**Foldable camera quadcopter: product brief**

**Who and why**
- Beginners and families who want aerial pictures indoors and in the garden, from an aircraft that fits a coat pocket or small bag.
- Buyers compare on flight time and on "brushless", so it has brushless motors.

**Price and volume**
- 100,000 a year.
- Shop price about $100. Factory cost at most $32, packed.

**Size and mass**
- 155 g ready to fly.
- At most 70 mm high, standing.
- Folded with its blades on: at most 150 x 130 mm in plan.

**Flight**
- 3.7 V supply, 26 W mean, 14 minutes a charge.
- Holds position indoors without satellite reception.
- The pilot aims the camera from level to straight down while flying.
- Senses obstacles ahead, behind and to both sides. The sensor is an accessory that pulls off without tools.

**Handling**
- Batteries are swapped without tools and charged outside the aircraft, from any 5 V USB-C supply, within 3 hours.
- Works with our 2.4 GHz remote and sends video to a phone over 5 GHz WiFi.

**Abuse and environment**
- A landing at three times its weight on any one foot does no damage.
- An arm that hits something gives way and can be set back by hand.
- Dry use at 0 to 40 °C.

**The maker**
- A toy factory that moulds plastics and assembles by hand.
- Its moulds take one slide at most.
- The final line has screwdrivers and soldering irons, and no precision jigs.

The designer's answer:

**How much rotor fits in a bag**

Flight time drives the rotor and folded size drives everything else, so I start with those two. My parts add up to more than 155 g, so I size for an estimated 177 g, which is 0.43 N a rotor in hover. A 135 mm rotor sweeps 0.0143 m², and ideal hover power is 0.43^1.5 / √(2 × 1.2 × 0.0143) = 1.5 W each, 6 W in all. That leaves a believable loss margin inside 26 W. An 80 mm rotor would need 10 W ideal, and the flight time would fall in proportion.

A one-piece 135 mm propeller can't go in the bag. Laid along a folded arm it sticks out 58 mm past the motor cup. So each rotor has two loose blades, pivoted 5 mm from the axis. Spin throws them out and a finger lays them back.

The motors stand on a 259 mm diagonal. Front and rear tip circles clear each other by 28 mm, and the front tips pass about 11 mm outside the nose pods. Front arms 10 mm shorter would leave 2 mm there, too little for a guard, and a swing forward, once the hinge allows it, would put the blades into the pods after 3° instead of 20°. That takes arms 94 mm long in front and 83 mm behind, on pivots only 72 mm apart, so in one plane the folded front and rear beams would run into each other. Laying the arms side by side would cost width. I put them on two levels instead, with front roots at z 34.3 and rear roots at z 11.2. A dog-leg at each root, 30° in front and 38° behind, sets the folded beam outboard of the body. Folded, the aircraft measures 145 x 116 mm with blades.

The front arms are high, so they carry legs 30.6 mm long. At the back two fins under the tail do the standing, and the rear arms have only stubs, 3.4 mm off the ground.

**Thrust from one cell**

A gearbox would allow a smaller motor but adds noise, wear and parts, so I drive the blades directly. A bought 1503 outrunner of 4000 KV gives 2.4 mN m per ampere. At 7 A mean for the aircraft the cell gives each motor at most 1.75 A. Even at 60 % duty that is 2.9 A in the windings, so 7 mN m against 8 rated and 14 at the 6 A peak. I estimate 0.75 N a rotor at full throttle, still to be tested.

Unloaded speed at 3.7 V is 14,800 rpm. A 0.8 g blade with its centre of mass 32 mm out then pulls 0.0008 × 0.032 × 1,550² = 61 N. A full cell, at 4.2 V, makes that 79 N, and the blade's hub and screw have to be worked out for it before release. The blades are PA6, which bends in a strike where ABS would crack. They still cut fingers, so each rotor needs a clip-on guard. That need is missed so far: the guard's hold on the motor cup and its mass have to be worked out. Each turns on a steel shoulder screw, which clamps to the bell and leaves the blade free.

**A fold that holds and still gives way**

A locking arm would break in a crash, and a friction joint loosens with wear. I use a detent: an acetal leaf, 1.4 x 3.8 mm on an 18.4 mm span, with a bump that drops into notches 0.4 mm deep in the arm's ring.
- Stiffness: 48 × 2,800 × 0.87 / 18.4³ ≈ 19 N/mm.
- Leaving the notch it is bent 0.6 mm and pushes 11 N. Over a 55° flank with friction, at 4.5 mm radius, that is about 0.11 N m.
- A motor's peak reaction is 0.014 N m, so flight never folds the arm, while some 1.2 N at a front motor or 1.3 N at a rear one does.

The ring runs plastic on plastic, on a post of the lower shell and a spigot of the top shell, drawn together by one screw. A steel pin and bushes would hold closer, but the cost aim rules them out four times over. The price is play: I estimate an unloaded arm rocks by 3°. In flight, thrust always lifts the arm against two ribs of the top shell that run out along the neck. On the line to the motor they bear about 5 mm from the axis. Held only by the 6 mm boss over the ring, and below by the 7.2 mm one, the same thrust would press about a third harder: (5 + 3.6) / (3 + 3.6) = 1.3.

Landing is the worst load. Three times 177 g on one front leg is 5.2 N. Where the neck becomes the beam, the open channel has a section modulus of about 18 mm³, so the stress is 5.2 × 84 / 18 = 24 MPa, under two thirds of what ABS yields at.

**Moulded pieces**

At 100,000 a year and $32, nearly everything I draw is moulded ABS with 1.1 to 1.2 mm walls. Only the top shell and the battery tray need a slide. The arms are channels open below, which a plain core forms. Screwed covers close them and carry the legs.

**Camera and eyes**

A stabilised gimbal is out of reach on price, so the camera tilts on one axis. A 1.7 g servo directly on that axis would push the unit off centre, so it stands behind the camera and drives through 20 and 28 teeth. 126° of its 150° give the 90°. Even 5 g hung 10 mm off the axis needs 0.5 mN m, against 3 rated.

A downward camera in the belly holds position. It and the front camera feed a bought 5 GHz video module there.

For obstacles, four separate ranging sensors would eat the budget. One infrared receiver under a dome serves four emitters that flash in turn, with a light-tight well between them. This head plugs into the top shell on snap legs that are ramped both ways. Its dome is the highest point, at 68 mm.

**The pack**

The pack slides in from the tail and latches by a tongue under its floor. The tongue is 25.4 mm long and 1.5 mm thick. Pressed 3.3 mm until it meets the floor, it strains by 3 × 1.5 × 3.3 / (2 × 25.4²) = 1.2 %. ABS takes that once, but the tongue bends at every swap and its root has sharp corners: they need a radius, and the latch's life is to be tested. Two 12 A blades a pole carry 24 A, just the four motors' peak, with nothing over for the electronics. A cell that holds only 1.5 Ah gives even less, 22.5 A at its 15C rating. So each speed controller is set to draw at most 5.2 A, which with 0.7 A for the electronics makes 4 × 5.2 + 0.7 = 21.5 A; a heat test of the contacts and the cell may set less.

The charger sits in the pack. A linear one at 1 A would turn (5 − 3.7) × 1 = 1.3 W into heat beside the cell, so I use a switching charger, which loses about 0.25 W. A thermistor on the cell cuts it back outside 0 to 45 °C.

**Twelve wires round four hinges**

Each motor's three 0.9 mm wires run in the arm's channel and round the pivot in a groove. Folding 118° at 4 mm radius takes up 8 mm, which a 40 mm loop in the body rolls out. The main board then clamps the wires in forks of the deck. They are soldered from above, since twelve plugs would cost mass and money. The front camera's lead leaves through its hollow left trunnion.

Assembly builds up from the lower shell: camera unit, nose, belly cover, detent leaves and arms from above, deck, main board, then the top shell with four pivot screws. Blades, head and battery come last. A broken blade is one screw. To reach an arm, pull the head off and undo the four pivot screws.

**Against the brief**

- Mass 155 g: missed. I estimate 177 g before wires and guards. The shells and the 33 g cell are the places to save. The cell is short already. Bought parts, boards and screws are about 87 g, so the mouldings are 90, and saving the 22 g there takes a quarter off every wall, if landing allows. That leaves nothing to make up for the wires and guards: would the buyer accept their mass on top?
- Height 70 mm: met, 68. Folded 150 x 130 mm: met, 145 x 116, with the blades laid back by hand; nothing but the bag holds them there, and the guards still to come must be off.
- 3.7 V, 26 W: one cell at 7 A; the mean draw is to be tested.
- 14 minutes: reached only if the cell really gives its rated 2 Ah, 82 % of it used at 7 A. A pouch this size more likely holds 1.5 Ah, which gives 10 minutes, so I count it as missed. A true 2 Ah takes a cell a third larger, 11 g more and some 3 mm thicker, so the room over the main board must be checked. It gives 14 minutes with nothing over, and only if the heavier aircraft keeps to 7 A: does the buyer want that?
- Brushless motors: met. Camera 0 to 90°: met, with a stop at each end.
- Position hold and obstacle sensing on four sides: to be tested. Head off without tools: met.
- Battery swap without tools, USB-C outside the aircraft: met, but for the latch's life. Charging in 3 hours: 2 Ah at 1 A plus the tapering end, about 2.5 hours from a supply that gives 0.9 A, to be tested. From a 0.5 A port it is missed: 7.4 Wh at 2.5 W is 3 hours before any loss. Would the buyer accept supplies from 0.9 A up?
- 2.4 GHz remote and 5 GHz video: both radios are fitted; the links are to be tested.
- Landing: the front arm holds on paper, at 24 MPa; the top shell's ribs at the fold and the tail fins are to be tested.
- Arm gives way: partly missed. By the detent figures a hit from ahead swings a front arm back, as far as the rear rotor, and one from behind swings a rear arm forward, but a hit the other way drives the arm against its open stop. So the notch alone must hold the open arm, with room to swing both ways; the stops, the openings in the shells and the way past the nose pods have to be worked out for it. An arm that gives way carries a running rotor, so the flight program has to cut all four motors at a knock that the inertial sensor feels; how hard a knock is to be tested. Wear of the notches is to be tested.
- 0 to 40 °C: to be tested. The cell has 0.9 mm to swell, the usual tenth of its thickness; 0.6 mm would be only 7 %. That sets the deck so high that the main board takes 5 mm screws, since the points of 6 mm ones would stand out over the pack.
- One slide a mould: met. Hand assembly: met for the final line only if the pack, the camera housing and the top shell's tail window reach it already welded.
- $32: not costed; bought parts, moulding, assembly and packing have to be priced before release. Direct drive, plastic hinges, a single receiver, a one-axis camera and plain two-part moulds all serve it.

The model that follows has no guards, two-way notches, radius at the latch's root, thinner walls or larger cell yet. Next:
1. Work out the guards, the two-way notches, the blade's hub and screw and the latch's root, and price the whole; release waits for these.
2. Weigh thinner mouldings.
3. Ask the buyer about mass, cell and supply.

design.py (build123d, millimetres) builds the pieces and their assembly, and ends with product, the parts list, where each made piece names the folder of its shop programs. Its other words: bodies: what moves as one, the first standing still; joins: how the copies of a body hold; joints: a tree, each at 0 in the pose drawn; after: joints that move first; holds_by: the pair that keeps a setting, or hand, or load; stops: copies that meet at the end of a range; couples: gears, screws, belts and cables; followers: pushed along until they touch; cables: drawn only; order: each copy with the way it comes from, and how far; show: about six seconds of the product at work; comes_out: pulls right out; bends: pressed aside as the other moves; limbs: a latch, tab or flap that bends as part of its piece; yearly: how many are made in a year; spec: the ratings, loads, sizes and flows of such a product; drives: what moves each axis; balances: it walks, flies, swims or balances. Part 1 of 3:

FILE: design.py
"""Folding brushless camera quadcopter, 150 g class. +x is its right, +y is forward; it stands on its legs and tail fins."""

import functools
import math
from dataclasses import dataclass

from build123d import *


SIDES = (1, -1)  # right, left
WALL = 1.2  # shells
THIN = 1.1  # arms, deck and small housings
RIB = 1.0
DRAFT, NO_DRAFT = 1.0, 2.9  # degrees, on ribs and bosses; the height to which they go without
GLUE_GAP = 0.07  # a side
FAR = 90  # beyond every piece of the body

# Thread-forming screws, 1.7 mm
SCREW_D, SCREW_HEAD, SCREW_HEAD_H = 1.7, 3.2, 1.4
PILOT, CLEAR, BOSS, WELL = 1.35, 1.9, 3.6, 3.7
SHORTEST, SHORT, LONG, PIVOT_SCREW = 5, 6, 8, 10  # screw lengths


@dataclass(frozen=True)
class Arm:
    """A right arm. In its own frame the pivot is the origin, the root lies on z = 0 and the beam runs along x."""

    pivot: tuple  # in the aircraft
    heading: float  # of the beam, open
    fold: float  # turn from open to folded
    reach: float  # pivot to motor, along the beam
    offset: float  # pivot to motor, across: the dog-leg
    neck: float  # angle of the dog-leg
    width: float
    top: float
    drop: float  # how far the beam hangs below the root
    step: tuple  # where it deepens
    foot: tuple  # leg or stub: offset from the motor, length, (along, across) at the top and at the tip


FRONT = Arm((25.5, 39, 34.3), 22, -110, 94.3, 5.5, 30, 11, 7.9, 3.7, (23.5, 30), (3.7, 30.6, (7.4, 7.8), (3, 5.4)))
REAR = Arm((24.5, -33, 11.2), -31, 118, 82.6, -7.9, -38, 10.2, 7.4, 4, (16.5, 23), (7.2, 3.8, (4.4, 7), (3, 5.4)))
ARMS = (FRONT, REAR)
ROOT_R, ROOT_H, NECK_HALF, KNEE_R = 4.5, 6, 4.4, 7
ARM_DRAFT, ARM_BEVEL, CREASE_SWEEP = 1.5, 1.2, (8, 10, 7)  # the creases across the beam's top end so much further out on its side toward the waist
CUP_R, CUP_H, CUP_DEPTH = 9.75, 9.6, 2.6
COVER_T, COVER_PLAY, COLLAR_T, FOOT_RIBS = 1.0, 0.1, 1.05, (3.5, 2.6)  # wire covers; the ribs over the leg: place and height
CHANNEL_START, NECK_WALL = 3.6, 1.3  # the neck's walls are so much thicker
GROOVE_R, GROOVE_Z, GROOVE_END = 3.4, 3.1, 250  # the wires' groove round the root: floor, and how far it runs from the neck
GROOVE_MOUTH = [(0, 0), (3.2, -0.6), (5.4, -1), (5.4, 1.7), (3.5, 3.1), (3.5, 7)]  # along and across the neck
NECK_GUSSET = [(3, -0.4), (5.8, -0.9), (8.6, -2.5), (3, -2.5)]
PIVOT_D, PIVOT_PLAY, PIVOT_DRAFT, END_PLAY, POST_H = 4.4, 0.15, 0.55, 0.1, 4.2  # the end play lies above and below the root
THRUST_D, NECK_LANDS = (7.2, 6), (8.5, 2.7)  # the bosses under and over the root; the ribs on which the open neck bears: along it and to each side
STOP_AT, STOP_D = 6.5, 2.4  # fold stops, along the neck
LEAF_L, LEAF_SPAN, LEAF_T, LEAF_H, LEAF_Z, LEAF_GAP, LEAF_LEAD_IN = 20.6, 18.4, 1.4, 3.8, -0.7, 0.5, 0.8  # detent leaf
# The leaf's preload takes up the play of its slots and of the pivot, and keeps the bump seated; the detent holds by the climb out of its notch.
NOTCH_W, NOTCH_DEPTH, NOTCH_RAMP, NOTCH_LEAD, LEAF_PRELOAD, LEAF_DRAFT = 1.0, 0.4, 55, 0.6, 0.35, 0.55

# Top shell. Rows: y, height of the crown, then (x, z) of the deck's edge, the flank, the shoulder and the side, then how far each of these corners is eased.
TOP_ROWS = [
    (-53, 43.6, 13.6, 42.7, 14.7, 40.2, 15.9, 37.5, 16.6, 28, 0.9, 1, 1.6, 2),
    (-45, 45.0, 14.3, 44.0, 15.7, 41.1, 17.2, 38.0, 17.9, 28, 0.9, 1, 1.6, 2),
    (-32, 46.8, 15.3, 45.5, 17.4, 42.3, 19.7, 38.8, 20.4, 28, 0.9, 1, 1.6, 2),
    (-18, 48.1, 16.1, 46.6, 18.6, 43.1, 21.2, 39.5, 22.0, 28, 0.9, 1, 1.6, 2),
    (2, 49.2, 16.6, 47.5, 19.2, 43.7, 22.0, 39.7, 22.7, 29, 0.9, 1, 1.6, 2),
    (20, 49.3, 16.8, 47.7, 19.8, 44.2, 23.0, 40.3, 23.7, 31, 0.9, 1, 1.6, 2),
    (32, 49.0, 16.8, 47.6, 21.5, 46.0, 27.0, 43.2, 27.9, 38, 0.9, 2, 1.8, 2),
    (44, 47.7, 16.6, 46.7, 21.8, 47.2, 29.2, 45.9, 31.3, 41.5, 1.2, 2.5, 2.8, 2.4),
    (54, 46.2, 15.9, 45.6, 20.4, 49.9, 28.2, 49.5, 32.4, 44.6, 1.6, 3.2, 3.4, 3.2),
    (63, 44.7, 15.2, 44.4, 19.4, 51.9, 27.9, 51.9, 32.8, 46.7, 1.8, 3.8, 3.6, 3.6),
]
# Lower shell. Rows: y, half width of the keel, (x, z) of the bilge, the flank, the hinge housing and its shoulder, and the half width at the rim.
LOWER_ROWS = [
    (-53, 13.4, 15.4, 10.5, 16.0, 13.5, 16.3, 16.0, 16.5, 19.0, 16.9),
    (-45, 14.0, 16.4, 10.8, 17.1, 14.0, 17.5, 17.0, 17.8, 21.0, 18.3),
    (-32, 15.2, 18.0, 11.5, 19.3, 15.5, 19.9, 19.0, 20.2, 24.0, 20.7),
    (-16, 16.0, 19.0, 12.3, 21.2, 17.5, 21.8, 22.0, 22.1, 26.0, 22.6),
    (2, 16.2, 19.0, 12.5, 21.2, 18.5, 22.0, 23.5, 22.6, 28.0, 23.0),
    (20, 16.6, 19.8, 12.5, 21.7, 18.5, 22.8, 23.5, 23.6, 31.0, 24.0),
    (32, 17.2, 20.8, 12.5, 21.8, 20.5, 26.0, 24.0, 27.7, 30.5, 28.0),
    (44, 17.4, 21.2, 12.5, 22.0, 25.5, 28.4, 29.0, 31.0, 36.0, 31.5),
    (54, 17.4, 21.2, 12.5, 22.0, 27.0, 28.8, 30.0, 32.0, 36.5, 32.6),
    (63, 17.4, 21.2, 12.5, 22.0, 27.5, 27.2, 30.2, 32.1, 38.5, 32.7),
]
KEEL_Z, SHELF_Z, NOSE_Y, NOSE_RAKE = 8, 32.4, 62, 0.25
TOP_FRONT = NOSE_Y - 0.1
EAR_SEAM, WAIST_SEAM, NOSE_SEAM = 17.6, ((-10.4, 27.2), (23, 31.6)), (25.5, 40.7)  # the seam between the shells: z, or (y, z)
TAIL_TOP = [(-50.4, 14), (-49.7, 35.8), (-43.6, 49)]  # (y, z) of the tail's face
TAIL_EDGE, TAIL_FRAME_Y = 0.7, -46.2
TAIL_LOWER = [(-50.5, 22), (-50.3, 16.2), (-47, KEEL_Z)]
CHIN = [(45.2, KEEL_Z), (47, 13), (47.5, 26), (50, SHELF_Z)]
EAR_PLAN = [(12, -49.9), (16.4, -49.9), (30.7, -37.5), (30.7, -24.5), (21.6, -12.6), (12, -12.6)]
EAR_TOP, EAR_SLOPE, EAR_BOTTOM = (30.7, -30, 22.6), (-0.4, -0.07), 9
NOTCH_Y, NOTCH_PITCH, NOTCHES, NOTCH_SIZE = -5.7, 5.8, 5, (2.0, 2.2)  # air slots along the seam
VENT_FROM, VENT_TO, VENTS = (15.3, -42, 38.8), (17.1, -18.5, 41.2), 3  # back wall and floor of the gills
SCOOP_AT, SCOOP_TILT, DISC_D = (25.3, 54.4, 47.8), (13, 13), 8.6  # blind sensor eyes on the pods
SCOOP_PLAN = [(-8, -4.4), (-3, -5.6), (3.4, -5.2), (5.2, -2), (5.4, 3), (2.2, 5.4), (-2.4, 5.4), (-5, 2.4)]
BUTTON_Y, BUTTON_D, BUTTON_Z, BUTTON_PEG = 4, 8.6, 48.9, -15
BUTTON_UNDER, BUTTON_SEAT, BUTTON_ARM, BUTTON_EYE, BUTTON_PEG_D = -3.7, -2.45, 1.05, 4.3, 2
WINDOW_Z, WINDOW_SIZE, WINDOW_FLANGE = 38.5, (13, 3.2), 1.1
FIN_X, FIN_Y = 12.3, (-44, -34)
FLANK_LINE, FLANK_LINE_SIZE = (18.5, 5, 24.2), (0.5, 0.2)  # the panel line down the waist: x where it runs out, y, its top; width and depth
LOWER_TABS, TOP_TABS, TAB = (3, 57.5), (8.8,), (1.8, 2.2, 0.6)  # each shell's tabs stand inside the other's wall: y; width, height and lead-in
CHIN_RIB = (9, 15.5)  # backs the camera unit: x, and z of its lower end

# Nose
POD_X, POD_Z, POD_R, POD_END, POD_TIP_R = 24.2, 42.9, 8.55, 75.5, 7.8
BRIDGE_END, BRIDGE_Z = 66.6, (38.2, 44.7)
NOSE_SCREW = (18.4, 41.7)  # x, z
NOSE_KEY = (10, 4, 1.4)  # locates the nose in the lower shell: x, width, length
LENS_D, LENS_T, LENS_SOCKET = 12, 1.2, 3.8

# Motor 1503; origin in the middle of its mounting face
MOTOR_D, MOTOR_H, MOTOR_BASE_D, MOTOR_BASE_H, BELL_Z = 17.8, 9.3, 15, 2.2, 2.9
STATOR_D, STATOR_Z, SLOTS, POLES, SHAFT_D, TUBE_D = 15, (3.2, 6.2), 9, 12, 1.5, 5.2
MOTOR_HOLES, MOTOR_THREAD, MOTOR_SCREW = 9, 1.6, 3
BEARING_D, BEARING_W, BEARING_Z = 4, 1.2, (0.2, 6.0)

# Blades. Rows: radius, (y, z) of the leading and of the trailing edge, thickness.
BLADE_ROWS = [
    (1.5, 1.9, 2.9, -2.0, 1.6, 1.7),
    (7, 4.4, 4.3, -4.7, 1.2, 1.45),
    (13, 5.6, 5.4, -6.9, 0.7, 1.3),
    (21, 5.6, 5.6, -8.7, 0.6, 1.2),
    (29, 4.9, 5.2, -9.5, 0.9, 1.1),
    (40, 4.0, 4.5, -9.1, 1.6, 1.0),
    (50, 2.8, 4.4, -7.9, 2.6, 0.9),
    (57, 1.8, 4.5, -6.2, 3.5, 0.85),
    (60.5, 1.1, 4.6, -4.6, 4.0, 0.8),
    (62.5, 0.5, 4.6, -2.4, 4.3, 0.75),
]
BLADE_EDGE = 0.6  # so that the mould fills
BLADE_CAMBER, BLADE_SWING = 0.04, (130, 132.5)  # it swings so far back and ahead before it meets the other blade's hub
HUB_D, HUB_H, BLADE_PIVOT, BLADE_PLAY = 6, 4.3, 5, 0.1
SHOULDER_D, SHOULDER_L, BLADE_HEAD_D, BLADE_HEAD_H, BLADE_THREAD_L, THREAD_RELIEF = 2.4, 3.3, 4.2, 1.1, 2.2, 0.4
# Rotors: arm, side, hand (1 turns anticlockwise), angle of the line of pivots, heading of each blade
ROTORS = {
    "front right": (FRONT, 1, 1, 90, (142.5, -40)),
    "front left": (FRONT, -1, -1, 125, (73.5, -130)),
    "rear right": (REAR, 1, -1, 131, (-128, 42.5)),
    "rear left": (REAR, -1, 1, 96, (-17.5, 148)),
}

# Obstacle head. Rows: y, half width, half width of the flat top, half height.
HEAD_ROWS = [(12.8, 11.9, 8.4, 4.9), (26, 14.9, 10.8, 5.8), (50, 14.3, 9.2, 5.8)]
HEAD_Z, EYE_Y, DOME_D, DOME_TOP = 58.9, 27.6, 5, 68
EYE_X = HEAD_ROWS[1][1] + 0.45
PANE_T, PANE_SET = 1.05, 1.0
PANEL_RISE, PANEL_INSET, PANEL_END = 0.3, 0.9, 46  # the raised panel on its top
PEDESTAL_Y, PEDESTAL, SEAT_Z, HATCH, HATCH_Z = 33, (17, 15), 48.2, (12.4, 8), 45.6
SHROUD, SHROUD_BORE, SHROUD_MOUTH, SHROUD_Z, HEAD_KEY = 7.3, 5.4, 0.45, 36.2, (1.4, 5)  # the tube round the pins, and its key: width, reach
HEAD_BOARD_Z, HEAD_BOARD_T, HEAD_SCREWS = HEAD_Z - 3.4, 0.8, [(-5.6, 21), (5.6, 42.4)]
HEAD_PLUG_Y, PIN_PITCH, PIN, SOCKET_H = PEDESTAL_Y, 2.54, 0.64, 8.5  # 2.54 mm header
LED_D, LED_FLANGE, LED_L = 3, 3.8, 5.2  # 3 mm lamp

# Battery pack
PACK_HALF, PACK_Z, PACK_Y, PACK_SEAM, PACK_WALL, PACK_PLAY = 14.9, (16.2, 27.9), (-49.9, 34), 24.6, 1.1, 0.25
LATCH_HALF, SKIRT_Z = 9.2, 13  # the rear face runs on down between the fins, and shields the latch
LATCH_Z, LATCH_KNEE, LATCH_ROOT, LATCH_BARB, LATCH_T, BARB_H = 11.6, -24, -22.8, -38, 1.5, 1.3
LATCH_LIP, LATCH_RIBS, LATCH_RIB_H = (1.3, 1.6), (-45, -43, -41), 0.5  # the finger's grip under the tongue
WELD_STEP, PACK_STOP_Z, CONTACT_GAP = 0.55, 21.5, 0.3  # the pack lands on two ribs of the lower shell, short of the plug's body
CELL_SIZE, CELL_Y, TAB_SIZE = (26.6, 66, 8.6), -46.2, (4, 5.4, 0.2)
THERMISTOR, THERMISTOR_X, THERMISTOR_Z = (3.6, 22, 0.5), -9.5, 23  # across the cell's front end, so that the room over the cell is free for it to swell
THERMISTOR_PADS, THERMISTOR_PAD_Y = (-7.1, -6), 22.5  # for its leads
CHARGE_BOARD, CHARGE_BOARD_Y, CHARGE_BOARD_Z, CHARGE_LEDGES = (27, 11.4, 0.8), 27, 18.9, (-12.6, 0, 5.2)
USB_X, USB_LEGS, USB_SLOT = 11.3, (4.32, (-3, 0.8)), (1.2, 0.6)  # USB-C socket, 6 pins: where its shell's legs pass through the board
CHARGER_VENTS, CHARGER_VENT = (-10.6, -8.2, -5.8), (1.2, 10.4)  # over the charger and its lamp
BLADE_SOCKET, CONTACT_PITCH, CELL_TABS = (11, 5.6, 4.8), 2.5, (-3, 3)

# Deck and main board
DECK_Y, DECK_LUG_Z, DECK_LUG, DECK_FLARE = (-44.9, 41), 24, 1.9, (0.65, 12)  # the mouth's flare: mm and degrees
DECK_GUARD = (-9, 16.6)  # the walls reach so far forward and down between the pack and the rear motors' wires
DECK_WINDOWS, DECK_WINDOW_HALF = [(-40, -28), (-24, -3), (1, 25)], 9.4
WIRE_D, CLAMP_X, CLAMP_Y, CLAMP_L = 0.9, 14.8, {FRONT: 26, REAR: -21.5}, 3  # each motor's wires lie in a fork of the deck, squeezed by the main board
DECK_SCREWS = [(s * 18.6, y) for y in (-6, 15) for s in SIDES]
DECK_UNDER = PACK_Z[1] + PACK_PLAY
BOARD_HALF, BOARD_Y, BOARD_Z, BOARD_T, BOARD_NOTCH = 15.5, (-43, 47), 33, 1.0, (2.5, 42)
BOARD_SCREWS = [(s * 12, y) for y in (-11.5, 14) for s in SIDES]
PHASE_X, PHASE_Y = 14.1, {FRONT: (43.5, 37.8, 32.1), REAR: (-39.5, -33.8, -28.1)}  # where the motors' wires are soldered on, from above
POWER_PINS_Y, POWER_HOLE, ANTENNA_AT = 37.2, 1.3, (2.8, -40.5)
LEAD_SOCKETS = {"video": (4, 0, 24.5), "tilt": (3, 0, 18.4), "right lamp": (2, 4, 12.4), "left lamp": (2, -4, 12.4)}  # JST SH: poles, x, y
BAROMETER_AT, FOAM = (-10.5, 5), (6, 3)
BOARD_HOLE, HEADER_HOLE, LEAD_HOLE = 2.0, 1.0, 0.8
SWITCH_TRAVEL, BUTTON_GAP = 0.25, 0.3
TACT_SWITCH_W = 6  # body, both ways
TACT_SWITCH_H = 7  # height of the button's top over the board
TACT_SWITCH_HB = 3.5  # height of the body over the board
TACT_SWITCH_BUTTON = 3.5  # button diameter
TACT_SWITCH_RIM = 7  # height of the button's round part; below H if a square head for a cap stands on it
TACT_SWITCH_SQ = 0.0  # side of the square head, 0 if none
TACT_SWITCH_PX = 8  # terminals apart along x, middle of hole or pad
TACT_SWITCH_PY = 4.5  # terminals apart along y
TACT_SWITCH_LEG = 0.7  # terminal width
TACT_SWITCH_PIN = 0  # terminal length below the board's top, 0 for surface mount
TACT_SWITCH_SPAN = 9  # width over the terminals

# Belly
BELLY_HALF, BELLY_Y, BELLY_Z, BELLY_SCREWS = 14.5, (-22, 43.5), 4.2, [(0, -18.2), (0, 39.6)]
BAY_HALF, BAY_Y = 10.8, (-14.5, 36)
VIDEO_SIZE, VIDEO_Y, VIDEO_Z, VIDEO_SCREWS = (19, 30, 1), 19, 11, [(-6.5, 7), (6.5, 31)]
VIDEO_ANTENNA = (4, 10, -34, -16)
MODULE_PLUG, MODULE_PLUGS = (4.4, 3, 1.4), (0.2, -5.2)  # JST SUR, 4 poles: size; x of the main board's lead and of the front camera's
DOWN_CAMERA_Y, MODULE_W, MODULE_H, BARREL_D, BARREL_H = -7, 8, 3.4, 5.6, 2

# Camera unit
TILT_Y, TILT_Z, TILT_RANGE = 70, 23.5, 90
CAMERA_HALF, CAMERA_R, CAMERA_FRONT, TRUNNION_D = 10, 7.2, 10.4, {1: 4.4, -1: 8}
LEAD_BORE = 5.6  # in the left trunnion; the camera's plug, 4.6 across its corners, passes it
CAMERA_WINDOW, CAMERA_X, HOOD, HOOD_STEPS = (15.6, 10), 3.4, (8.4, 1), (6.8, 5.4, 4)  # the lens looks through a stepped square hood, right of the middle
DOWELS, DOWEL_D, DOWEL_L = [(-3.2, s * 3.6) for s in SIDES], 1.3, 1.6  # locate the halves of the housing
CHEEK_X, CRADLE_Y, CRADLE_R, CRADLE_WEB = (10.4, 23.4), 50.2, SHELF_Z - TILT_Z, 62.5
GEAR_MODULE, PINION_TEETH, WHEEL_TEETH, GEAR_X, GEAR_W = 0.5, 20, 28, 12.4, 3
SERVO_DIP = 8  # the servo's shaft lies so many degrees under the tilt axis
WHEEL_PHASE = 180 + SERVO_DIP + 180 / WHEEL_TEETH
SERVO_SIZE, SERVO_END, SERVO_SHAFT, SERVO_FLAT, SERVO_FACE = (14, 6.2, 13.5), 3.4, 3, 1, 10.8  # its shaft lies SERVO_END from the lower end
CRADLE_SCREWS, CHEEK_SCREWS = [(s * 18.4, y) for y in (53.3, 58.9) for s in SIDES], [(s * 18.6, 73.4) for s in SIDES]
LEAD_WINDOW = (9.6, 5.2, -10, 57.8)  # in the lid and the shelf, wide enough for the plugs: size and middle
CRADLE_BOSS_Z, CRADLE_TAB = 2.2, 1.3  # the end of the fixing bosses; how far the tray's tabs stand into the lid
TRAY_SCREW, CLAMP_SEAT, TILT_PEG = (-10.4, 53), 1.3, (4.6, 1.6, 30)  # the stop peg on the wheel: radius, diameter, angle under the horizontal


# ---------------------------------------------------------------- shapes that the pieces share


def polar(r, degrees, about=(0, 0)):
    return (about[0] + r * math.cos(math.radians(degrees)), about[1] + r * math.sin(math.radians(degrees)))


def lean(height, degrees=DRAFT):
    return abs(height) * math.tan(math.radians(degrees))


def between(a, b, f):
    return tuple(p + (q - p) * f for p, q in zip(a, b))


def rectangle(x0, x1, y0, y1):
    return [(x0, y0), (x1, y0), (x1, y1), (x0, y1)]


def centred(w, h, x=0, y=0):
    return rectangle(x - w / 2, x + w / 2, y - h / 2, y + h / 2)


def inset(points, by):
    """The polygon with every side moved inward."""
    ring = list(zip(points, [*points[1:], points[0]]))
    way = math.copysign(1, sum(a[0] * b[1] - a[1] * b[0] for a, b in ring))
    normals = [Vector(a[1] - b[1], b[0] - a[0]).normalized() * way for a, b in ring]
    shifts = [(m + n) * (by / (1 + m.dot(n))) for m, n in zip([normals[-1], *normals], normals)]
    return [(p[0] + s.X, p[1] + s.Y) for p, s in zip(points, shifts)]


def outline(points, ease=0):
    """A closed wire through points in space. Each corner is eased over so many mm: one figure, or one for each."""
    points = [Vector(p) for p in points]
    count = len(points)
    eases = list(ease) if isinstance(ease, (list, tuple)) else [ease] * count
    runs = []
    for k, a in enumerate(points):
        b, both = points[(k + 1) % count], eases[k] + eases[(k + 1) % count]
        way = (b - a).normalized() * (min(1, 0.92 * (b - a).length / both) if both else 1)
        runs.append((a + way * eases[k], b - way * eases[(k + 1) % count]))
    edges = []
    for k, (start, end) in enumerate(runs):
        if eases[k]:
            edges.append(Edge.make_bezier(runs[k - 1][1], points[k], start))
        edges.append(Edge.make_line(start, end))
    return Wire(edges)


def level(plan, z, ease=0):
    return outline([(x, y, z) for x, y in plan], ease)


def drawn(plane, points, length, taper, ease):
    """A polygon with its corners rounded over so many mm, extruded, and narrowing on its way by the taper."""
    corners = [Vector(p) for p in points]
    with BuildPart() as part:
        with BuildSketch(plane) as sketch:
            Polygon(*points, align=None)
            for k, run in enumerate(ease if isinstance(ease, list) else [ease] * len(points)):
                if run:
                    angle = (corners[k - 1] - corners[k]).get_angle(corners[(k + 1) % len(points)] - corners[k])
                    fillet(sketch.vertices().sort_by_distance(corners[k])[0], run * math.tan(math.radians(angle / 2)))
        extrude(amount=length)
        if taper:
            draft(part.faces().filter_by(lambda f: abs(f.normal_at().dot(plane.z_dir)) < 0.5), plane, taper * math.copysign(1, length))
    return part.solid()


def prism(plan, z0, z1, taper=0.0, ease=0):
    """A plan (x, y) at z0, drawn to z1."""
    return drawn(Plane.XY.offset(z0), plan, z1 - z0, taper, ease)


def across(profile, x0=-FAR, x1=FAR, ease=0, taper=0.0):
    """A side profile (y, z) at x0, drawn to x1."""
    return drawn(Plane.YZ.offset(x0), profile, x1 - x0, taper, ease)


def along(section, y0, y1, ease=0, taper=0.0):
    """A cross section (x, z) at y0, drawn to y1."""
    return drawn(Plane.XZ.offset(-y0), section, y0 - y1, taper, ease)


def rod(start, end, d, d_end=None):
    way = Vector(end) - Vector(start)
    plane = Plane(origin=start, z_dir=way)
    if d_end is None or abs(d_end - d) < 1e-6:
        return Solid.make_cylinder(d / 2, way.length, plane)
    return Solid.make_cone(d / 2, d_end / 2, way.length, plane)


def peg(at, tip, root, d, taper=DRAFT):
    """An upright boss or core pin, d across at its tip; if it is long, it thickens toward its root."""
    return rod((*at, tip), (*at, root), d, d + 2 * lean(root - tip, taper) * (abs(root - tip) > NO_DRAFT))


def pilot(at, mouth, floor):
    """The cored hole for a thread-forming screw, with its lead-in."""
    way = math.copysign(1, floor - mouth)
    return peg(at, floor, mouth, PILOT - 0.05, 0.6) + rod((*at, mouth - way * 0.1), (*at, mouth + way * 0.3), CLEAR, PILOT - 0.1)


def rib(a, b, tip, root, t=RIB, taper=0.6):
    """An upright rib from a to b, t thick at its tip."""
    side = Vector(a[1] - b[1], b[0] - a[0]).normalized() * (t / 2)
    plan = [(p[0] + s * side.X, p[1] + s * side.Y) for p, s in ((a, -1), (b, -1), (b, 1), (a, 1))]
    return prism(plan, tip, root, -taper)


def both_sides(*solids):
    return [*solids, *(s.mirror(Plane.YZ) for s in solids)]


def faired(rows, stations):
    """Rows at the given stations, on curves that pass through the named rows and never overshoot them."""
    rates = [[(v - u) / (b[0] - a[0]) for u, v in zip(a, b)] for a, b in zip(rows, rows[1:])]
    slopes = [rates[0], *([2 * p * q / (p + q) if p * q > 0 else 0 for p, q in zip(a, b)] for a, b in zip(rates, rates[1:])), rates[-1]]
    out = []
    for s in stations:
        k = max([0, *(i for i, row in enumerate(rows[:-1]) if row[0] <= s)])
        h = rows[k + 1][0] - rows[k][0]
        t = (s - rows[k][0]) / h
        out.append([(1 + 2 * t) * (1 - t) ** 2 * a + t * (1 - t) ** 2 * h * p + t * t * (3 - 2 * t) * b + t * t * (t - 1) * h * q for a, b, p, q in zip(rows[k], rows[k + 1], slopes[k], slopes[k + 1])])
    return out


def evenly(rows, count):
    return faired(rows, [rows[0][0] + (rows[-1][0] - rows[0][0]) * k / (count - 1) for k in range(count)])


def hinge_place(arm, side=1):
    x, y, z = arm.pivot
    return Location((side * x, y, z), (0, 0, side * arm.heading))


def motor_centre(arm, side=1):
    """Where the motor's mounting face lies in the aircraft."""
    x, y = polar(arm.offset, arm.heading + 90, polar(arm.reach, arm.heading, arm.pivot))
    return (side * x, y, arm.pivot[2] + seat_z(arm))


def seat_z(arm):
    return CUP_H - CUP_DEPTH - arm.drop


# ---------------------------------------------------------------- body
# Each shell's form is the right half of the outside at depth 0, and of the room inside at the depth of a wall.


def top_hull(depth):
    wires = []
    for y, crown, *rest in evenly(TOP_ROWS, 17):
        half = [*zip(rest[0:8:2], rest[1:8:2])]
        half.append((half[-1][0] + lean(half[-1][1] - 10, 1.2), 10))
        points = [*((-x, z) for x, z in half[::-1]), (0, crown), *half]
        eases = [*rest[8:], 0]
        wires.append(outline([(x, y, z) for x, z in inset(points, depth)], [*eases[::-1], 12, *eases]))
    return Solid.make_loft(wires)


def ear_height(x, y):
    return EAR_TOP[2] + EAR_SLOPE[0] * (x - EAR_TOP[0]) + EAR_SLOPE[1] * (y - EAR_TOP[1])


EAR_EASE = [0, 0.6, 1.5, 2.5, 0.6, 0]


def upper_ear(depth):
    """The roof over a rear hinge."""
    rings = [level(inset(EAR_PLAN, depth - 0.1), EAR_SEAM - 3, EAR_EASE)]
    for shrink, down in ((0.25, 0.7), (0.8, 0)):
        rings.append(outline([(x, y, ear_height(x, y) - down - 1.1 * depth) for x, y in inset(EAR_PLAN, depth + shrink)], EAR_EASE))
    return Solid.make_loft(rings, ruled=True)


def gills(depth):
    """Three recesses in the right flank, or with depth the wall behind them."""
    out = []
    for k in range(VENTS):
        a, b = between(VENT_FROM, VENT_TO, k / VENTS + 0.02), between(VENT_FROM, VENT_TO, (k + 1) / VENTS - 0.026)
        out.append(prism([a[:2], (a[0] + 7, a[1]), (b[0] + 7, b[1]), b[:2]], (a[2] + b[2]) / 2, 49, -0.7))
    if not depth:
        return out
    a, b = between(VENT_FROM, VENT_TO, 0.02), between(VENT_FROM, VENT_TO, 0.974)
    plan = inset([a[:2], (a[0] + 9, a[1]), (b[0] + 9, b[1]), b[:2]], -0.9 * depth)
    floor = [(x, y, between(VENT_FROM, VENT_TO, (y - VENT_FROM[1]) / (VENT_TO[1] - VENT_FROM[1]))[2] - 0.4 - 0.8 * depth) for x, y in plan]
    return [Solid.make_loft([outline(floor), level(inset(plan, -0.2), 50)], ruled=True)]


def scoop_plane(lift=0.0):
    back, out = (math.tan(math.radians(a)) for a in SCOOP_TILT)
    return Plane(origin=Vector(SCOOP_AT) + Vector(0, 0, lift), z_dir=(out, -back, 1))


def scoop(depth):
    """The drop-shaped recess on the right pod."""
    back, out = (math.tan(math.radians(a)) for a in SCOOP_TILT)
    x0, y0, z0 = SCOOP_AT
    rings = [[(x0 + x, y0 + y, z0 + rise + back * y - out * x) for x, y in inset(SCOOP_PLAN, -0.9 * depth - wider)] for rise, wider in ((-depth, 0), (7, 0.6))]
    return Solid.make_loft([outline(ring, [1, *[2.5] * 7]) for ring in rings], ruled=True)


def head_seat(depth):
    return prism(centred(PEDESTAL[0] + 0.5 + 2 * depth, PEDESTAL[1] + 0.5 + 2 * depth, 0, PEDESTAL_Y), SEAT_Z - depth, 52, -3, 5)


@functools.cache
def top_form(depth=0.0):
    front = TOP_FRONT + (0.8 if depth else 0) + depth
    (y0, z0), (y1, z1) = TAIL_TOP[:2]
    with BuildPart() as form:
        add(top_hull(depth) & behind_tail(depth, 2 * FAR))
        if not depth:
            slope = form.faces().sort_by_distance((0, tail_slope(WINDOW_Z), WINDOW_Z))[0]
            fillet(slope.edges().filter_by(lambda e: e.center().Z > z1 - 4), TAIL_EDGE)
        add(across(inset([(y0, z0), (y1 + (y1 - y0) * (60 - z1) / (z1 - z0), 60), (front - NOSE_RAKE, 60), (front, NOSE_SEAM[1]), (front, z0)], depth), -depth), mode=Mode.INTERSECT)
        add(upper_ear(depth))
        add([*gills(depth), scoop(depth), head_seat(depth)], mode=Mode.SUBTRACT)
    return form.part


def seam_height(y):
    (y0, z0), (y1, z1) = WAIST_SEAM
    return z0 + (z1 - z0) * (y - y0) / (y1 - y0)


def under_seam(notched=False):
    """All that lies below the seam between the two shells."""
    (y0, z0), (y1, z1) = WAIST_SEAM
    w, h = NOTCH_SIZE
    line = [(-FAR, EAR_SEAM), (y0 - 0.6, EAR_SEAM), (y0, z0)]
    for y in (NOTCH_Y + k * NOTCH_PITCH for k in range(NOTCHES * notched)):
        line += [(y - w / 2, seam_height(y - w / 2)), (y - w / 2 + 0.2, seam_height(y) + h), (y + w / 2 - 0.2, seam_height(y) + h), (y + w / 2, seam_height(y + w / 2))]
    return across([*line, (y1, z1), NOSE_SEAM, (FAR, NOSE_SEAM[1]), (FAR, -30), (-FAR, -30)])


def tunnel_mouth():
    """The battery's opening in the tail, as far as the top shell has it."""
    half, top = PACK_HALF + PACK_PLAY, PACK_Z[1] + PACK_PLAY
    return prism(rectangle(-half, half, -FAR, -44), top, 5, -0.6)


def tail_slope(z, depth=0.0):
    """y of the tail's upper face, or of a face so far behind it."""
    (y0, z0), (y1, z1) = TAIL_TOP[1:]
    return y0 + (z - z0) * (y1 - y0) / (z1 - z0) + depth * math.hypot(y1 - y0, z1 - z0) / (z1 - z0)


def behind_tail(near, far):
    """The layer between two depths under the tail's upper face."""
    return across([(tail_slope(z, depth), z) for z, depth in ((0, near), (0, far), (60, far), (60, near))])


def window_opening(y0, y1, grow=0.0):
    return along(centred(WINDOW_SIZE[0] + 2 * grow, WINDOW_SIZE[1] + 2 * grow, 0, WINDOW_Z), y0, y1, 0.6 + grow / 4)


def hinge_spot(arm, x, y):
    return (arm.pivot[0] + x, arm.pivot[1] + y)


LEAF_FACE, LEAF_TOP = -ROOT_R - LEAF_GAP, LEAF_Z + LEAF_H + 0.1  # from the pivot; the top of the leaf's seats
LEAF_PLAN = rectangle(LEAF_FACE - LEAF_T, LEAF_FACE, -LEAF_L / 2, LEAF_L / 2)


def pivot_boss(arm):
    """In the top shell: the spigot in the arm's bore, the shoulder over the root, the lands over the open neck, and the ribs that shut the detent leaf into its seats."""
    at, z = arm.pivot[:2], arm.pivot[2]
    shoulder, way = z + ROOT_H + END_PLAY, arm.heading + arm.neck
    spigot = rod((*at, z + POST_H), (*at, z + POST_H + 0.3), PIVOT_D - 0.6, PIVOT_D) + rod((*at, z + POST_H + 0.3), (*at, shoulder), PIVOT_D)
    lands = [rib(*(polar(s * NECK_LANDS[1], way + 90, polar(r, way, at)) for r in (0.4, NECK_LANDS[0])), shoulder, 54, 1.2) for s in SIDES]
    ends = [(end * (LEAF_L + LEAF_SPAN) / 4, *((-0.6, -0.2) if arm is REAR and end < 0 else (0.3, 1.6))) for end in SIDES]
    ribs = [rib(hinge_spot(arm, LEAF_FACE - LEAF_T + start, y), hinge_spot(arm, LEAF_FACE + past, y), z + LEAF_TOP + 0.15, 54, 1.2) for y, start, past in ends]
    return [spigot + peg(at, shoulder, 54, THRUST_D[1], 0.6) + lands, *ribs]


def seam_tab(y, way):
    """A rib on the right wall that reaches up (1) or down (-1) past the seam, inside the other shell's wall."""
    width, high, lead_in = TAB
    z = seam_height(y) if y < WAIST_SEAM[1][0] else NOSE_SEAM[1]
    side_x, side_z = faired(TOP_ROWS, [y])[0][8:10]
    x = side_x + lean(side_z - z, 1.2) - WALL - (0.1 if way > 0 else 0.2)
    section = [(x - 4, -20), (x + 2, -20), (x + 2, -0.2), (x, -0.2), (x - lead_in, high), (x - 4, high)]
    return rib((x - width, y), (x + 3, y), z + way * (high + 0.1), z - way * 16, WALL) & along([(u, z + way * v) for u, v in section], y - 2, y + 2)


def gill_slits():
    ends = [(between(VENT_FROM, VENT_TO, (k + 0.25) / VENTS), between(VENT_FROM, VENT_TO, (k + 0.8) / VENTS)) for k in range(VENTS)]
    return [rib((a[0] + 0.65, a[1]), (b[0] + 0.65, b[1]), a[2] - 3, b[2] + 1, 1.0, 0) for a, b in ends]


def hatch_plan():
    """The opening under the head, with a keyway in its front side."""
    x, y, half, reach = HATCH[0] / 2, HATCH[1] / 2, HEAD_KEY[0] / 2 + 0.3, HEAD_KEY[1] + 0.4
    right = [(x, -y), (x, y), (half, y), (half, reach)]
    return [(u, PEDESTAL_Y + v) for u, v in (*right, *((-u, v) for u, v in right[::-1]))]


def make_top_shell():
    with BuildPart() as shell:
        add(top_form())
        add(top_form(WALL), mode=Mode.SUBTRACT)
        add([under_seam(notched=True), tunnel_mouth()], mode=Mode.SUBTRACT)
        disc = scoop_plane().location * Solid.make_cone(DISC_D / 2, DISC_D / 2 - 0.45, 0.8, Plane.XY.offset(-0.2))  # the sensor eye in its scoop
        frame = rib((WINDOW_SIZE[0] / 2 + 2.2, TAIL_FRAME_Y), (FAR / 4, TAIL_FRAME_Y), DECK_UNDER + 0.3, 54, 1.2)
        frame += prism(rectangle(PACK_HALF + PACK_PLAY + 0.2, FAR / 4, TAIL_TOP[0][0], TAIL_FRAME_Y + 0.8), EAR_SEAM + 0.2, 54, -0.6)
        add([disc, *(solid & top_form(WALL / 2) for solid in (frame, *pivot_boss(FRONT), *pivot_boss(REAR)))])  # pivots, and a frame round the battery's mouth
        add([seam_tab(y, -1) & top_form(WALL / 2) for y in TOP_TABS])
        add([*gill_slits(), *(pilot(arm.pivot[:2], arm.pivot[2] + POST_H, pivot_screw_z(arm) + PIVOT_SCREW + (1 if arm is FRONT else 3.4)) for arm in ARMS)], mode=Mode.SUBTRACT)
        mirror(about=Plane.YZ)
        # the button's peg with its shoulder, and the collar on which the head's legs catch
        at = (0, BUTTON_Y + BUTTON_PEG)
        add([peg(at, BUTTON_Z + BUTTON_UNDER - 0.5, BUTTON_Z - 2, BUTTON_PEG_D, 0), peg(at, BUTTON_Z + BUTTON_SEAT, BUTTON_Z - 1.6, BOSS)])
        add(prism(inset(hatch_plan(), -THIN), HATCH_Z, SEAT_Z - WALL / 2 - 0.2))
        # openings for the power button, the obstacle head and the tail window
        add([peg((0, BUTTON_Y), BUTTON_Z - 3, BUTTON_Z + 3, BUTTON_D + 0.5, 0), prism(hatch_plan(), HATCH_Z - 1, SEAT_Z + 1), window_opening(-52, -45.5)], mode=Mode.SUBTRACT)
    return shell.part


def lower_hull(depth):
    wires = []
    for y, keel, *rest in evenly(LOWER_ROWS, 17):
        half = [between((keel, KEEL_Z), rest[:2], -1), *zip(rest[0:8:2], rest[1:8:2]), (rest[8], 48)]
        points = [*((-x, z) for x, z in half[::-1]), *half]
        eases = [0, 1.5, 1.2, 1.4, 1.5, 0]
        wires.append(outline([(x, y, z) for x, z in inset(points, depth)], [*eases[::-1], *eases]))
    return Solid.make_loft(wires)


def lower_ear(depth):
    rings = [(EAR_BOTTOM + depth, 3.0), (EAR_BOTTOM + 1 + depth, 1.9), (EAR_SEAM - 1.5, 0.1), (EAR_SEAM + 2, 0)]
    plan = [(2, -49.9), *EAR_PLAN[1:4], (18.5, -8.5), (2, -8.5)]
    return Solid.make_loft([level(inset(plan, shrink + 1.05 * depth), z, EAR_EASE) for z, shrink in rings], ruled=True)


@functools.cache
def lower_form(depth=0.0):
    profile = [(TAIL_LOWER[0][0] - 0.4, 50), *TAIL_LOWER, *CHIN, (NOSE_Y - 0.15, SHELF_Z), (NOSE_Y + 0.15, 50)]
    with BuildPart() as form:
        add([lower_hull(depth), lower_ear(depth)])
        add(across(inset(profile, depth), -depth), mode=Mode.INTERSECT)
    return form.part


def neck_side(arm, folded, along_neck, out=0.0):
    """A point beside the right arm's neck, on the side that leads as it comes to its open or its folded stop."""
    way = arm.heading + arm.neck + (arm.fold if folded else 0)
    hand = math.copysign(90, arm.fold if folded else -arm.fold)
    return polar(NECK_HALF + out, way + hand, polar(along_neck, way, arm.pivot))


def arm_pocket(arm):
    """The opening in the lower shell's wall through which the right arm swings."""
    x, y, z = arm.pivot
    edge = {FRONT: [(x - 3.2, 23.3), (x + 22, 23.3), (x + 22, 55), (x + 4, 55)], REAR: [(x - 2.2, -50), (x + 22, -50), (x + 22, -17.5), (x - 0.6, -17.5)]}[arm]
    inner = {FRONT: [(x - 3.2, 46)], REAR: [(x - 0.6, -24), (x - 2.2, -42)]}[arm]
    return prism([*edge, *inner], z - 0.6, z + 14, -1)


def hinge_seat(arm):
    """In the lower shell: thrust boss, pivot post, the slotted seats of the detent leaf, and the two stops, each braced to a seat."""
    at, z = arm.pivot[:2], arm.pivot[2]
    deep, top, face = KEEL_Z, z + LEAF_TOP, LEAF_FACE
    post = lambda high: PIVOT_D + 2 * lean(ROOT_H - high, PIVOT_DRAFT)  # tapered like the bore
    out = [peg(at, z - END_PLAY, deep, THRUST_D[0], 0.6), rod((*at, z - 1), (*at, z + POST_H - 0.3), post(-1), post(POST_H - 0.3))]
    out.append(rod((*at, z + POST_H - 0.3), (*at, z + POST_H), post(POST_H - 0.3), PIVOT_D - 0.6))
    for end in SIDES:
        ys = sorted(arm.pivot[1] + end * v for v in (LEAF_SPAN / 2, LEAF_L / 2 + 1.25))
        out.append(prism(rectangle(at[0] + face - LEAF_T - 1.2, at[0] + face + 1.2, *ys), top, deep, -0.6))
    for folded in (False, True):
        ends = [neck_side(arm, folded, STOP_AT + s * STOP_D / 2, STOP_D / 2 + 0.06) for s in SIDES]
        stop = between(*ends, 0.5)
        seat = hinge_spot(arm, face - LEAF_T / 2, math.copysign(LEAF_L / 2 + 0.3, stop[1] - at[1]))
        out += [rib(*ends, top - 0.1, deep, STOP_D), rib(stop, seat, top - 0.3, deep, 1.8)]
    return out


def leaf_slot(arm):
    """The leaf's preload holds its ends against the slots' inboard walls."""
    plan = rectangle(LEAF_FACE - LEAF_T - 0.02, LEAF_FACE + 0.12, -LEAF_L / 2 - 0.07, LEAF_L / 2 + 0.07)
    return prism([hinge_spot(arm, *at) for at in plan], arm.pivot[2] + LEAF_Z, arm.pivot[2] + 8, -LEAF_DRAFT)


def pivot_screw_z(arm):
    return arm.pivot[2] - 1.2


def battery_way():
    """The notch in the lower shell's tail for the pack, and under it for the latch and a finger."""
    half, finger = PACK_HALF + PACK_PLAY, LATCH_HALF + 0.4
    return [prism(rectangle(-half, half, -FAR, -44), PACK_Z[0] - 0.1, 30, -0.6), prism(rectangle(-finger, finger, -FAR, LATCH_BARB - 1.7), KEEL_Z, 20, -0.6)]


def pack_stop():
    """The right rail ends in a rib that the pack lands on, braced to the chin."""
    y = PACK_Y[1] - 0.02
    return rib((FIN_X, y), (FIN_X, 48), PACK_STOP_Z, KEEL_Z, 1.25) - across([(y + 1.6, PACK_STOP_Z + 0.1), (50, KEEL_Z + 2), (50, PACK_STOP_Z + 0.1)])


def nose_keyway():
    x, width, _ = NOSE_KEY
    return prism(centred(width + 0.15, 4, x, NOSE_Y - WALL / 2), BRIDGE_Z[0], NOSE_SEAM[1] + 1, -1)


def lead_window(y=0.0):
    w, length, x, middle = LEAD_WINDOW
    return centred(w, length, x, middle - y)


def flank_line():
    (x, y, top), (width, depth) = FLANK_LINE, FLANK_LINE_SIZE
    return prism(rectangle(x, FAR / 3, y - width / 2, y + width / 2), top, KEEL_Z, -0.6) - lower_hull(depth)


def belly_bay():
    return prism(rectangle(-BAY_HALF, BAY_HALF, *BAY_Y), KEEL_Z - 1, KEEL_Z + WALL + 1, 0, 2)


def make_lower_shell():
    floor = KEEL_Z + WALL
    with BuildPart() as shell:
        add(lower_form())
        add(lower_form(WALL), mode=Mode.SUBTRACT)
        add(under_seam(), mode=Mode.INTERSECT)
        add([*(arm_pocket(arm) for arm in ARMS), flank_line()], mode=Mode.SUBTRACT)
        # hinges, battery rail and stop, the seam's tabs and the deck's bosses
        inner = [part for arm in ARMS for part in hinge_seat(arm)]
        inner += [rib((FIN_X, -52), (FIN_X, PACK_Y[1] + 1), PACK_Z[0] - 0.1, KEEL_Z, WALL), pack_stop(), *(seam_tab(y, 1) for y in LOWER_TABS)]
        for x, y in DECK_SCREWS[::2]:
            inner += [rib((x - BOSS / 2, y), (x + 6, y), DECK_LUG_Z, KEEL_Z, BOSS - 0.2)]
        add(Compound(inner[0].fuse(*inner[1:]).solids()) & lower_form(WALL / 2))
        # slotted lug for the nose's screw, between two gussets
        x, z = NOSE_SCREW
        add(prism(rectangle(x - 2.4, x + 2.4, NOSE_Y - WALL + 0.03, NOSE_Y - 0.06), NOSE_SEAM[1] - 0.5, z + 1.5, 0.6))
        add([rib((x + s * 2.5, NOSE_Y - 3.9), (x + s * 2.5, NOSE_Y - WALL / 2), NOSE_SEAM[1] - 0.7, SHELF_Z + WALL / 2, 1.2) for s in SIDES])
        holes = [along([(x - CLEAR / 2, z - CLEAR / 2), (x + CLEAR / 2, z - CLEAR / 2), (x + CLEAR / 2 + 0.06, z + 3), (x - CLEAR / 2 - 0.06, z + 3)], NOSE_Y - 2, NOSE_Y + 1)]
        add(rib((CHIN_RIB[0], CHIN[1][0] - 0.5), (CHIN_RIB[0], CRADLE_Y - 0.15), CHIN_RIB[1], SHELF_Z + 0.3, 1.2) - lower_form(WALL / 2))
        # tail fin
        y0, y1 = FIN_Y
        add(Solid.make_loft([level(rectangle(FIN_X - 1.4, FIN_X + 1.4, y0, y1), KEEL_Z + 0.5, 1), level(rectangle(FIN_X - 0.9, FIN_X + 0.9, y0 + 1.2, y1 - 4.5), 0, 0.7)], ruled=True))
        holes += [*battery_way(), belly_bay(), nose_keyway(), *(peg(at, SHELF_Z - 1, SHELF_Z + 2, CLEAR, 0) for at in CRADLE_SCREWS[::2]), *(pilot(at, DECK_LUG_Z, DECK_LUG_Z - 7.5) for at in DECK_SCREWS[::2])]
        for arm in ARMS:
            at, seat = arm.pivot[:2], pivot_screw_z(arm)
            holes += [leaf_slot(arm), peg(at, seat, seat - 14, WELL, 0.6) + peg(at, arm.pivot[2] + POST_H + 0.5, seat - 1, CLEAR, 0.6)]
        add(holes, mode=Mode.SUBTRACT)
        mirror(about=Plane.YZ)
        # the latch's catch, the belly cover's bosses and the way for the camera's cables
        add([rib((-FIN_X, LATCH_BARB - 0.9), (FIN_X, LATCH_BARB - 0.9), LATCH_Z - 0.15, floor - 0.3, 1.2), *(peg(at, KEEL_Z + 5, floor - 0.3, BOSS) for at in BELLY_SCREWS)])
        add([prism(lead_window(), SHELF_Z - 1, SHELF_Z + 3, 0, 1), *(pilot(at, KEEL_Z, KEEL_Z + 6) for at in BELLY_SCREWS)], mode=Mode.SUBTRACT)
    return shell.part


@functools.cache
def nose_form(depth=0.0):
    back, (low, high) = NOSE_Y - depth, BRIDGE_Z
    slope = (POD_R - POD_TIP_R) / (POD_END - NOSE_Y)
    with BuildPart() as form:
        add(both_sides(rod((POD_X, back, POD_Z), (POD_X, POD_END - 2 * depth, POD_Z), 2 * (POD_R - depth + slope * depth), 2 * (POD_TIP_R - depth + 2 * slope * depth))))
        profile = [(back, low + depth), (BRIDGE_END - depth, low + 0.6 + depth), (BRIDGE_END - depth, high - 1.1 - depth), (back, high - depth)]
        add(across(profile, -POD_X, POD_X, [0, 1.4 - depth, 1.8 - depth, 0]))
        if not depth:
            fillet([e for e in form.edges() if e.geom_type not in (GeomType.LINE, GeomType.CIRCLE) and abs(e.center().X) > 5], 1.8)
            chamfer([e for e in form.edges().filter_by(GeomType.CIRCLE) if e.center().Y > POD_END - 0.1], 0.4)
    return form.part


def make_nose():
    x, z = NOSE_SCREW
    with BuildPart() as nose:
        add(nose_form())
        add(nose_form(WALL), mode=Mode.SUBTRACT)
        # screw bosses, keys, lens seats and the openings behind the lenses
        add(both_sides(rod((x, NOSE_Y, z), (x, POD_END - 2, z), BOSS, BOSS + 0.25) & nose_form(WALL / 2)))
        key_x, key_w, key_l = NOSE_KEY
        add(both_sides(along(rectangle(key_x - key_w / 2, key_x + key_w / 2, BRIDGE_Z[0] + 0.08, BRIDGE_Z[0] + WALL), NOSE_Y + 0.1, NOSE_Y - key_l, 0, 2)))
        seat = POD_END - LENS_T
        cuts = [rod((POD_X, seat, POD_Z), (POD_X, POD_END + 1, POD_Z), LENS_D), rod((POD_X, seat - 2.5, POD_Z), (POD_X, seat + 0.1, POD_Z), 5.6)]
        add(both_sides(*cuts, rod((x, NOSE_Y - 0.1, z), (x, NOSE_Y + 8, z), PILOT)), mode=Mode.SUBTRACT)
    return nose.part


def make_pod_lens():
    """Along z, face up; a 3 mm lamp is glued into the socket behind it"""
    with BuildPart() as lens:
        with BuildSketch(Plane.XZ):
            with BuildLine():
                r = LENS_D / 2 - GLUE_GAP
                Polyline((0, LENS_T + 0.7), (0, LENS_T - 0.5), (0.4, LENS_T - 0.5), (LED_D / 2 - 0.5, 0.4), (LED_D / 2 + GLUE_GAP - 0.02, -0.6), (LED_D / 2 + GLUE_GAP + 0.02, 0.3 - LENS_SOCKET), (LED_D / 2 + 0.18, -LENS_SOCKET), (2.65, -LENS_SOCKET), (2.7, 0), (r, 0), (r, LENS_T), (4.4, LENS_T), (4.2, LENS_T - 0.2), (3, LENS_T - 0.2), (2.8, LENS_T), (2.2, LENS_T))
                TangentArc((0.3, LENS_T + 0.7), (2.2, LENS_T), tangent=(1, 0))
                Line((0.3, LENS_T + 0.7), (0, LENS_T + 0.7))
            make_face()
        revolve(axis=Axis.Z)
    return lens.part


def make_tail_window():
    with BuildPart() as window:
        add(window_opening(-55, -40, -0.06) & behind_tail(0.05, WALL + 0.1))
        add(window_opening(-55, -40, WINDOW_FLANGE) & behind_tail(WALL, WALL + 1))  # flange
        add(window_opening(-55, -40, -1.05) & behind_tail(1.2, 4), mode=Mode.SUBTRACT)
    return window.part

def make_power_button():
    """A cap with a plunger under it, on a spring arm whose eye is glued onto a peg of the top shell."""
    with BuildPart() as button:
        add(rod((0, 0, BUTTON_UNDER), (0, 0, 0), BUTTON_D + 0.1, BUTTON_D))
        chamfer(button.edges().sort_by(Axis.Z)[-1], 0.25)
        add(peg((0, 0), -1.1, BUTTON_UNDER - 0.1, BUTTON_D - 2.3), mode=Mode.SUBTRACT)
        with BuildSketch():
            Circle(2.6)
            Circle(1.5, mode=Mode.SUBTRACT)
        extrude(amount=-0.15, mode=Mode.SUBTRACT)  # finger ring
        # plunger, spring arm and eye
        add(peg((0, 0), BOARD_Z + BOARD_T + TACT_SWITCH_H + BUTTON_GAP - BUTTON_Z, -1, 2.0))
        with BuildSketch(Plane.XY.offset(BUTTON_UNDER)):
            with Locations((0, (BUTTON_PEG - BUTTON_D / 2 + 0.6) / 2)):
                Rectangle(2.4, -BUTTON_PEG - BUTTON_D / 2 + 0.6)
        extrude(amount=BUTTON_ARM)
        add(peg((0, BUTTON_PEG), BUTTON_SEAT, BUTTON_UNDER, BUTTON_EYE))
        add(peg((0, BUTTON_PEG), -5, -1, BUTTON_PEG_D + 2 * GLUE_GAP, 0), mode=Mode.SUBTRACT)
    return button.part


# ---------------------------------------------------------------- arms and rotors


def knee(arm):
    """The dog-leg: the length of its straight neck, and the centre of its bend."""
    a, hand = math.radians(abs(arm.neck)), math.copysign(1, arm.neck)
    length = (abs(arm.offset) - KNEE_R * (1 - math.cos(a))) / math.sin(a)
    return length, polar(KNEE_R, arm.neck - 90 * hand, polar(length, arm.neck))


def arm_stations(arm, start, slim=0.0):
    """Along the arm's middle: place, heading, half width, bottom, top, bevel, and the sweep of the crease there."""
    _, centre = knee(arm)
    hand, half, rim = math.copysign(1, arm.neck), arm.width / 2, CUP_H - arm.drop
    out = [(polar(start, arm.neck), arm.neck, NECK_HALF - slim, 0, ROOT_H, 0.5, 0)]
    for k in range(5):
        heading = arm.neck * (1 - k / 4)
        out.append((polar(KNEE_R, heading + 90 * hand, centre), heading, NECK_HALF - slim + (half - NECK_HALF + slim) * k / 5, 0, ROOT_H, 0.5, 0))
    beam = [(centre[0] + 2.5, 0, ROOT_H, 0.6), (arm.step[0], 0, (ROOT_H + 2 * arm.top) / 3, 0.9), (arm.step[1], -arm.drop, arm.top, ARM_BEVEL)]
    beam += [(arm.reach - CUP_R - 1.6, -arm.drop, arm.top, ARM_BEVEL), (arm.reach - CUP_R + 0.3, -arm.drop, rim - 0.3, 0.6), (arm.reach - 6.4, -arm.drop, rim - 0.3, 0.6)]
    return out + [((x, arm.offset), 0, half, *rest, -hand * sweep) for (x, *rest), sweep in zip(beam, (*CREASE_SWEEP, 0, 0, 0))]


def arm_loft(stations, section, rake=0.0):
    """The first section leans outward by the rake. A section's top edge is swept outward on one side."""
    wires = []
    for at, heading, *sizes, sweep in stations:
        half, slope = section(*sizes), 0 if wires else lean(1, rake)
        ahead = lambda v, z: slope * z + (abs(sweep) + sweep * v / sizes[0]) / 2 * (z > ROOT_H / 2)
        wires.append(outline([(*polar(v, heading + 90, polar(ahead(v, z), heading, at)), z) for v, z in [*half, *((-v, z) for v, z in half[::-1])]]))
    return Solid.make_loft(wires, ruled=True)


def arm_section(depth, below=0.0):
    def half_section(half, bottom, top, bevel):
        side = lambda z: half - depth - lean(z - bottom, ARM_DRAFT)
        low, edge = bottom - below, top - depth - max(bevel - 0.6 * depth, 0.2)
        return [(side(low), low), (side(edge), edge), (side(edge) - max(bevel - 0.6 * depth, 0.2), top - depth)]

    return half_section


def arm_room(arm, depth):
    """The wire channel and the hollow under the motor."""
    stations = arm_stations(arm, CHANNEL_START - THIN + depth, NECK_WALL)
    ceiling = seat_z(arm) - WALL * depth / THIN
    (at, *full), (_, *low), last = stations[-3:]
    stations[-3:] = [((at[0] - depth, at[1]), *full), ((at[0] + 1.9 - depth, at[1]), *low[:3], ceiling + depth - 0.1, 0.6, 0), (*last[:4], ceiling + depth - 0.1, 0.6, 0)]
    centre = (arm.reach, arm.offset)
    cup = rod((*centre, -arm.drop - 1), (*centre, ceiling), 2 * (CUP_R - depth + lean(1, ARM_DRAFT)), 2 * (CUP_R - depth - lean(ceiling + arm.drop, ARM_DRAFT)))
    return arm_loft(stations, arm_section(depth, 0.8), DRAFT) + cup


def cover_screws(arm):
    return [(x, arm.offset) for x in (arm.step[1] + 4, arm.reach - CUP_R - 6)]


COVER_SEAT = SCREW_HEAD_H - 0.2  # how deep the cover's screws lie


def round_root(arm, r, degrees):
    """A point so far round the root from the neck, on the side that lies in the body when the arm is open."""
    return polar(r, arm.neck - math.copysign(1, arm.fold) * degrees)


def by_neck(arm, along_neck, across_neck):
    """A point so far along the neck, and so far toward that same side."""
    return round_root(arm, math.hypot(along_neck, across_neck), math.degrees(math.atan2(across_neck, along_neck)))


def inboard(arm):
    """How far round the root the open arm faces the middle of the body."""
    return 180 - abs(arm.heading + arm.neck)


def wire_groove(arm):
    """Leads the wires from the channel round the bore; they wind onto it as the arm folds."""
    plan = [by_neck(arm, *at) for at in GROOVE_MOUTH]
    plan += [round_root(arm, 7, a) for a in (100, 150, 200, GROOVE_END)]
    return prism(plan, GROOVE_Z, ROOT_H + 1) - peg((0, 0), 0, ROOT_H + 2, 2 * GROOVE_R, 0)


def detent_tooth(tip, base, way):
    """The plan of the notch, or of the bump that enters it, between two radii."""
    half = lambda r: NOTCH_W / 2 + (r - tip) / math.tan(math.radians(NOTCH_RAMP))
    return [polar(s * half(r), way + 90, polar(r, way)) for r, s in ((tip, -1), (base, -1), (base, 1), (tip, 1))]


@functools.cache
def right_arm(arm):
    centre, seat, bottom = (arm.reach, arm.offset), seat_z(arm), -arm.drop
    with BuildPart() as part:
        add(rod((0, 0, 0), (0, 0, ROOT_H), 2 * ROOT_R, 2 * (ROOT_R - lean(ROOT_H, 0.6))))
        add(arm_loft(arm_stations(arm, 0), arm_section(0)))
        add(rod((*centre, bottom), (*centre, bottom + CUP_H), 2 * CUP_R, 2 * (CUP_R - lean(CUP_H, ARM_DRAFT))))
        add([arm_room(arm, THIN), peg(centre, seat, seat + CUP_DEPTH + 0.2, 2 * (CUP_R - 1.45))], mode=Mode.SUBTRACT)
        # a gusset in the channel's end, opposite the wires' groove, and bosses for the cover
        add(prism([by_neck(arm, *at) for at in NECK_GUSSET], COVER_T + 0.1, ROOT_H - 0.5, -0.6))
        add([peg(at, bottom + COVER_SEAT + COVER_T, arm.top - 0.6, BOSS - 0.2, 0.6) for at in cover_screws(arm)])
        holes = [pilot(at, bottom + COVER_SEAT + COVER_T, arm.top - THIN - 0.3) for at in cover_screws(arm)]
        # pivot bore with its lead-ins, the wires' groove and the two detent notches
        bore = PIVOT_D + PIVOT_PLAY
        holes += [peg((0, 0), ROOT_H + 0.1, -0.1, bore, PIVOT_DRAFT) + rod((0, 0, -0.1), (0, 0, 0.4), bore + 0.8, bore - 0.1) + rod((0, 0, ROOT_H + 0.1), (0, 0, ROOT_H - 0.25), bore + 0.5, bore - 0.1), wire_groove(arm)]
        past = math.copysign(NOTCH_LEAD, arm.fold)
        for turned in (-past, arm.fold + past):
            holes.append(prism(detent_tooth(ROOT_R - NOTCH_DEPTH, ROOT_R + 0.2, 180 - arm.heading - turned), -0.1, ROOT_H + 0.1, -LEAF_DRAFT))
        # the 1503 motor's face: two M1.6 screws 9 apart, room for its shaft end and a slot for its leads
        holes += [peg((centre[0], centre[1] + s * MOTOR_HOLES / 2), seat - 2, seat + 1, MOTOR_THREAD + 0.2, 0) for s in SIDES]
        holes += [peg(centre, seat - 2, seat + 1, 4.2, 0), prism(centred(2.6, 4.2, centre[0] - 6.4, centre[1]), seat - 2, seat + 1, 0, 0.6)]
        add(holes, mode=Mode.SUBTRACT)
    return part.part


def foot_loft(arm, depth, top, length):
    out, full, upper, tip = arm.foot
    rings = [(z, between(upper, tip, (-arm.drop - z) / full)) for z in (top, -arm.drop - length)]
    return Solid.make_loft([level(centred(w - 2 * depth, h - 2 * depth, arm.reach + out, arm.offset), z, 1.2 - 0.6 * depth) for z, (w, h) in rings], ruled=True)
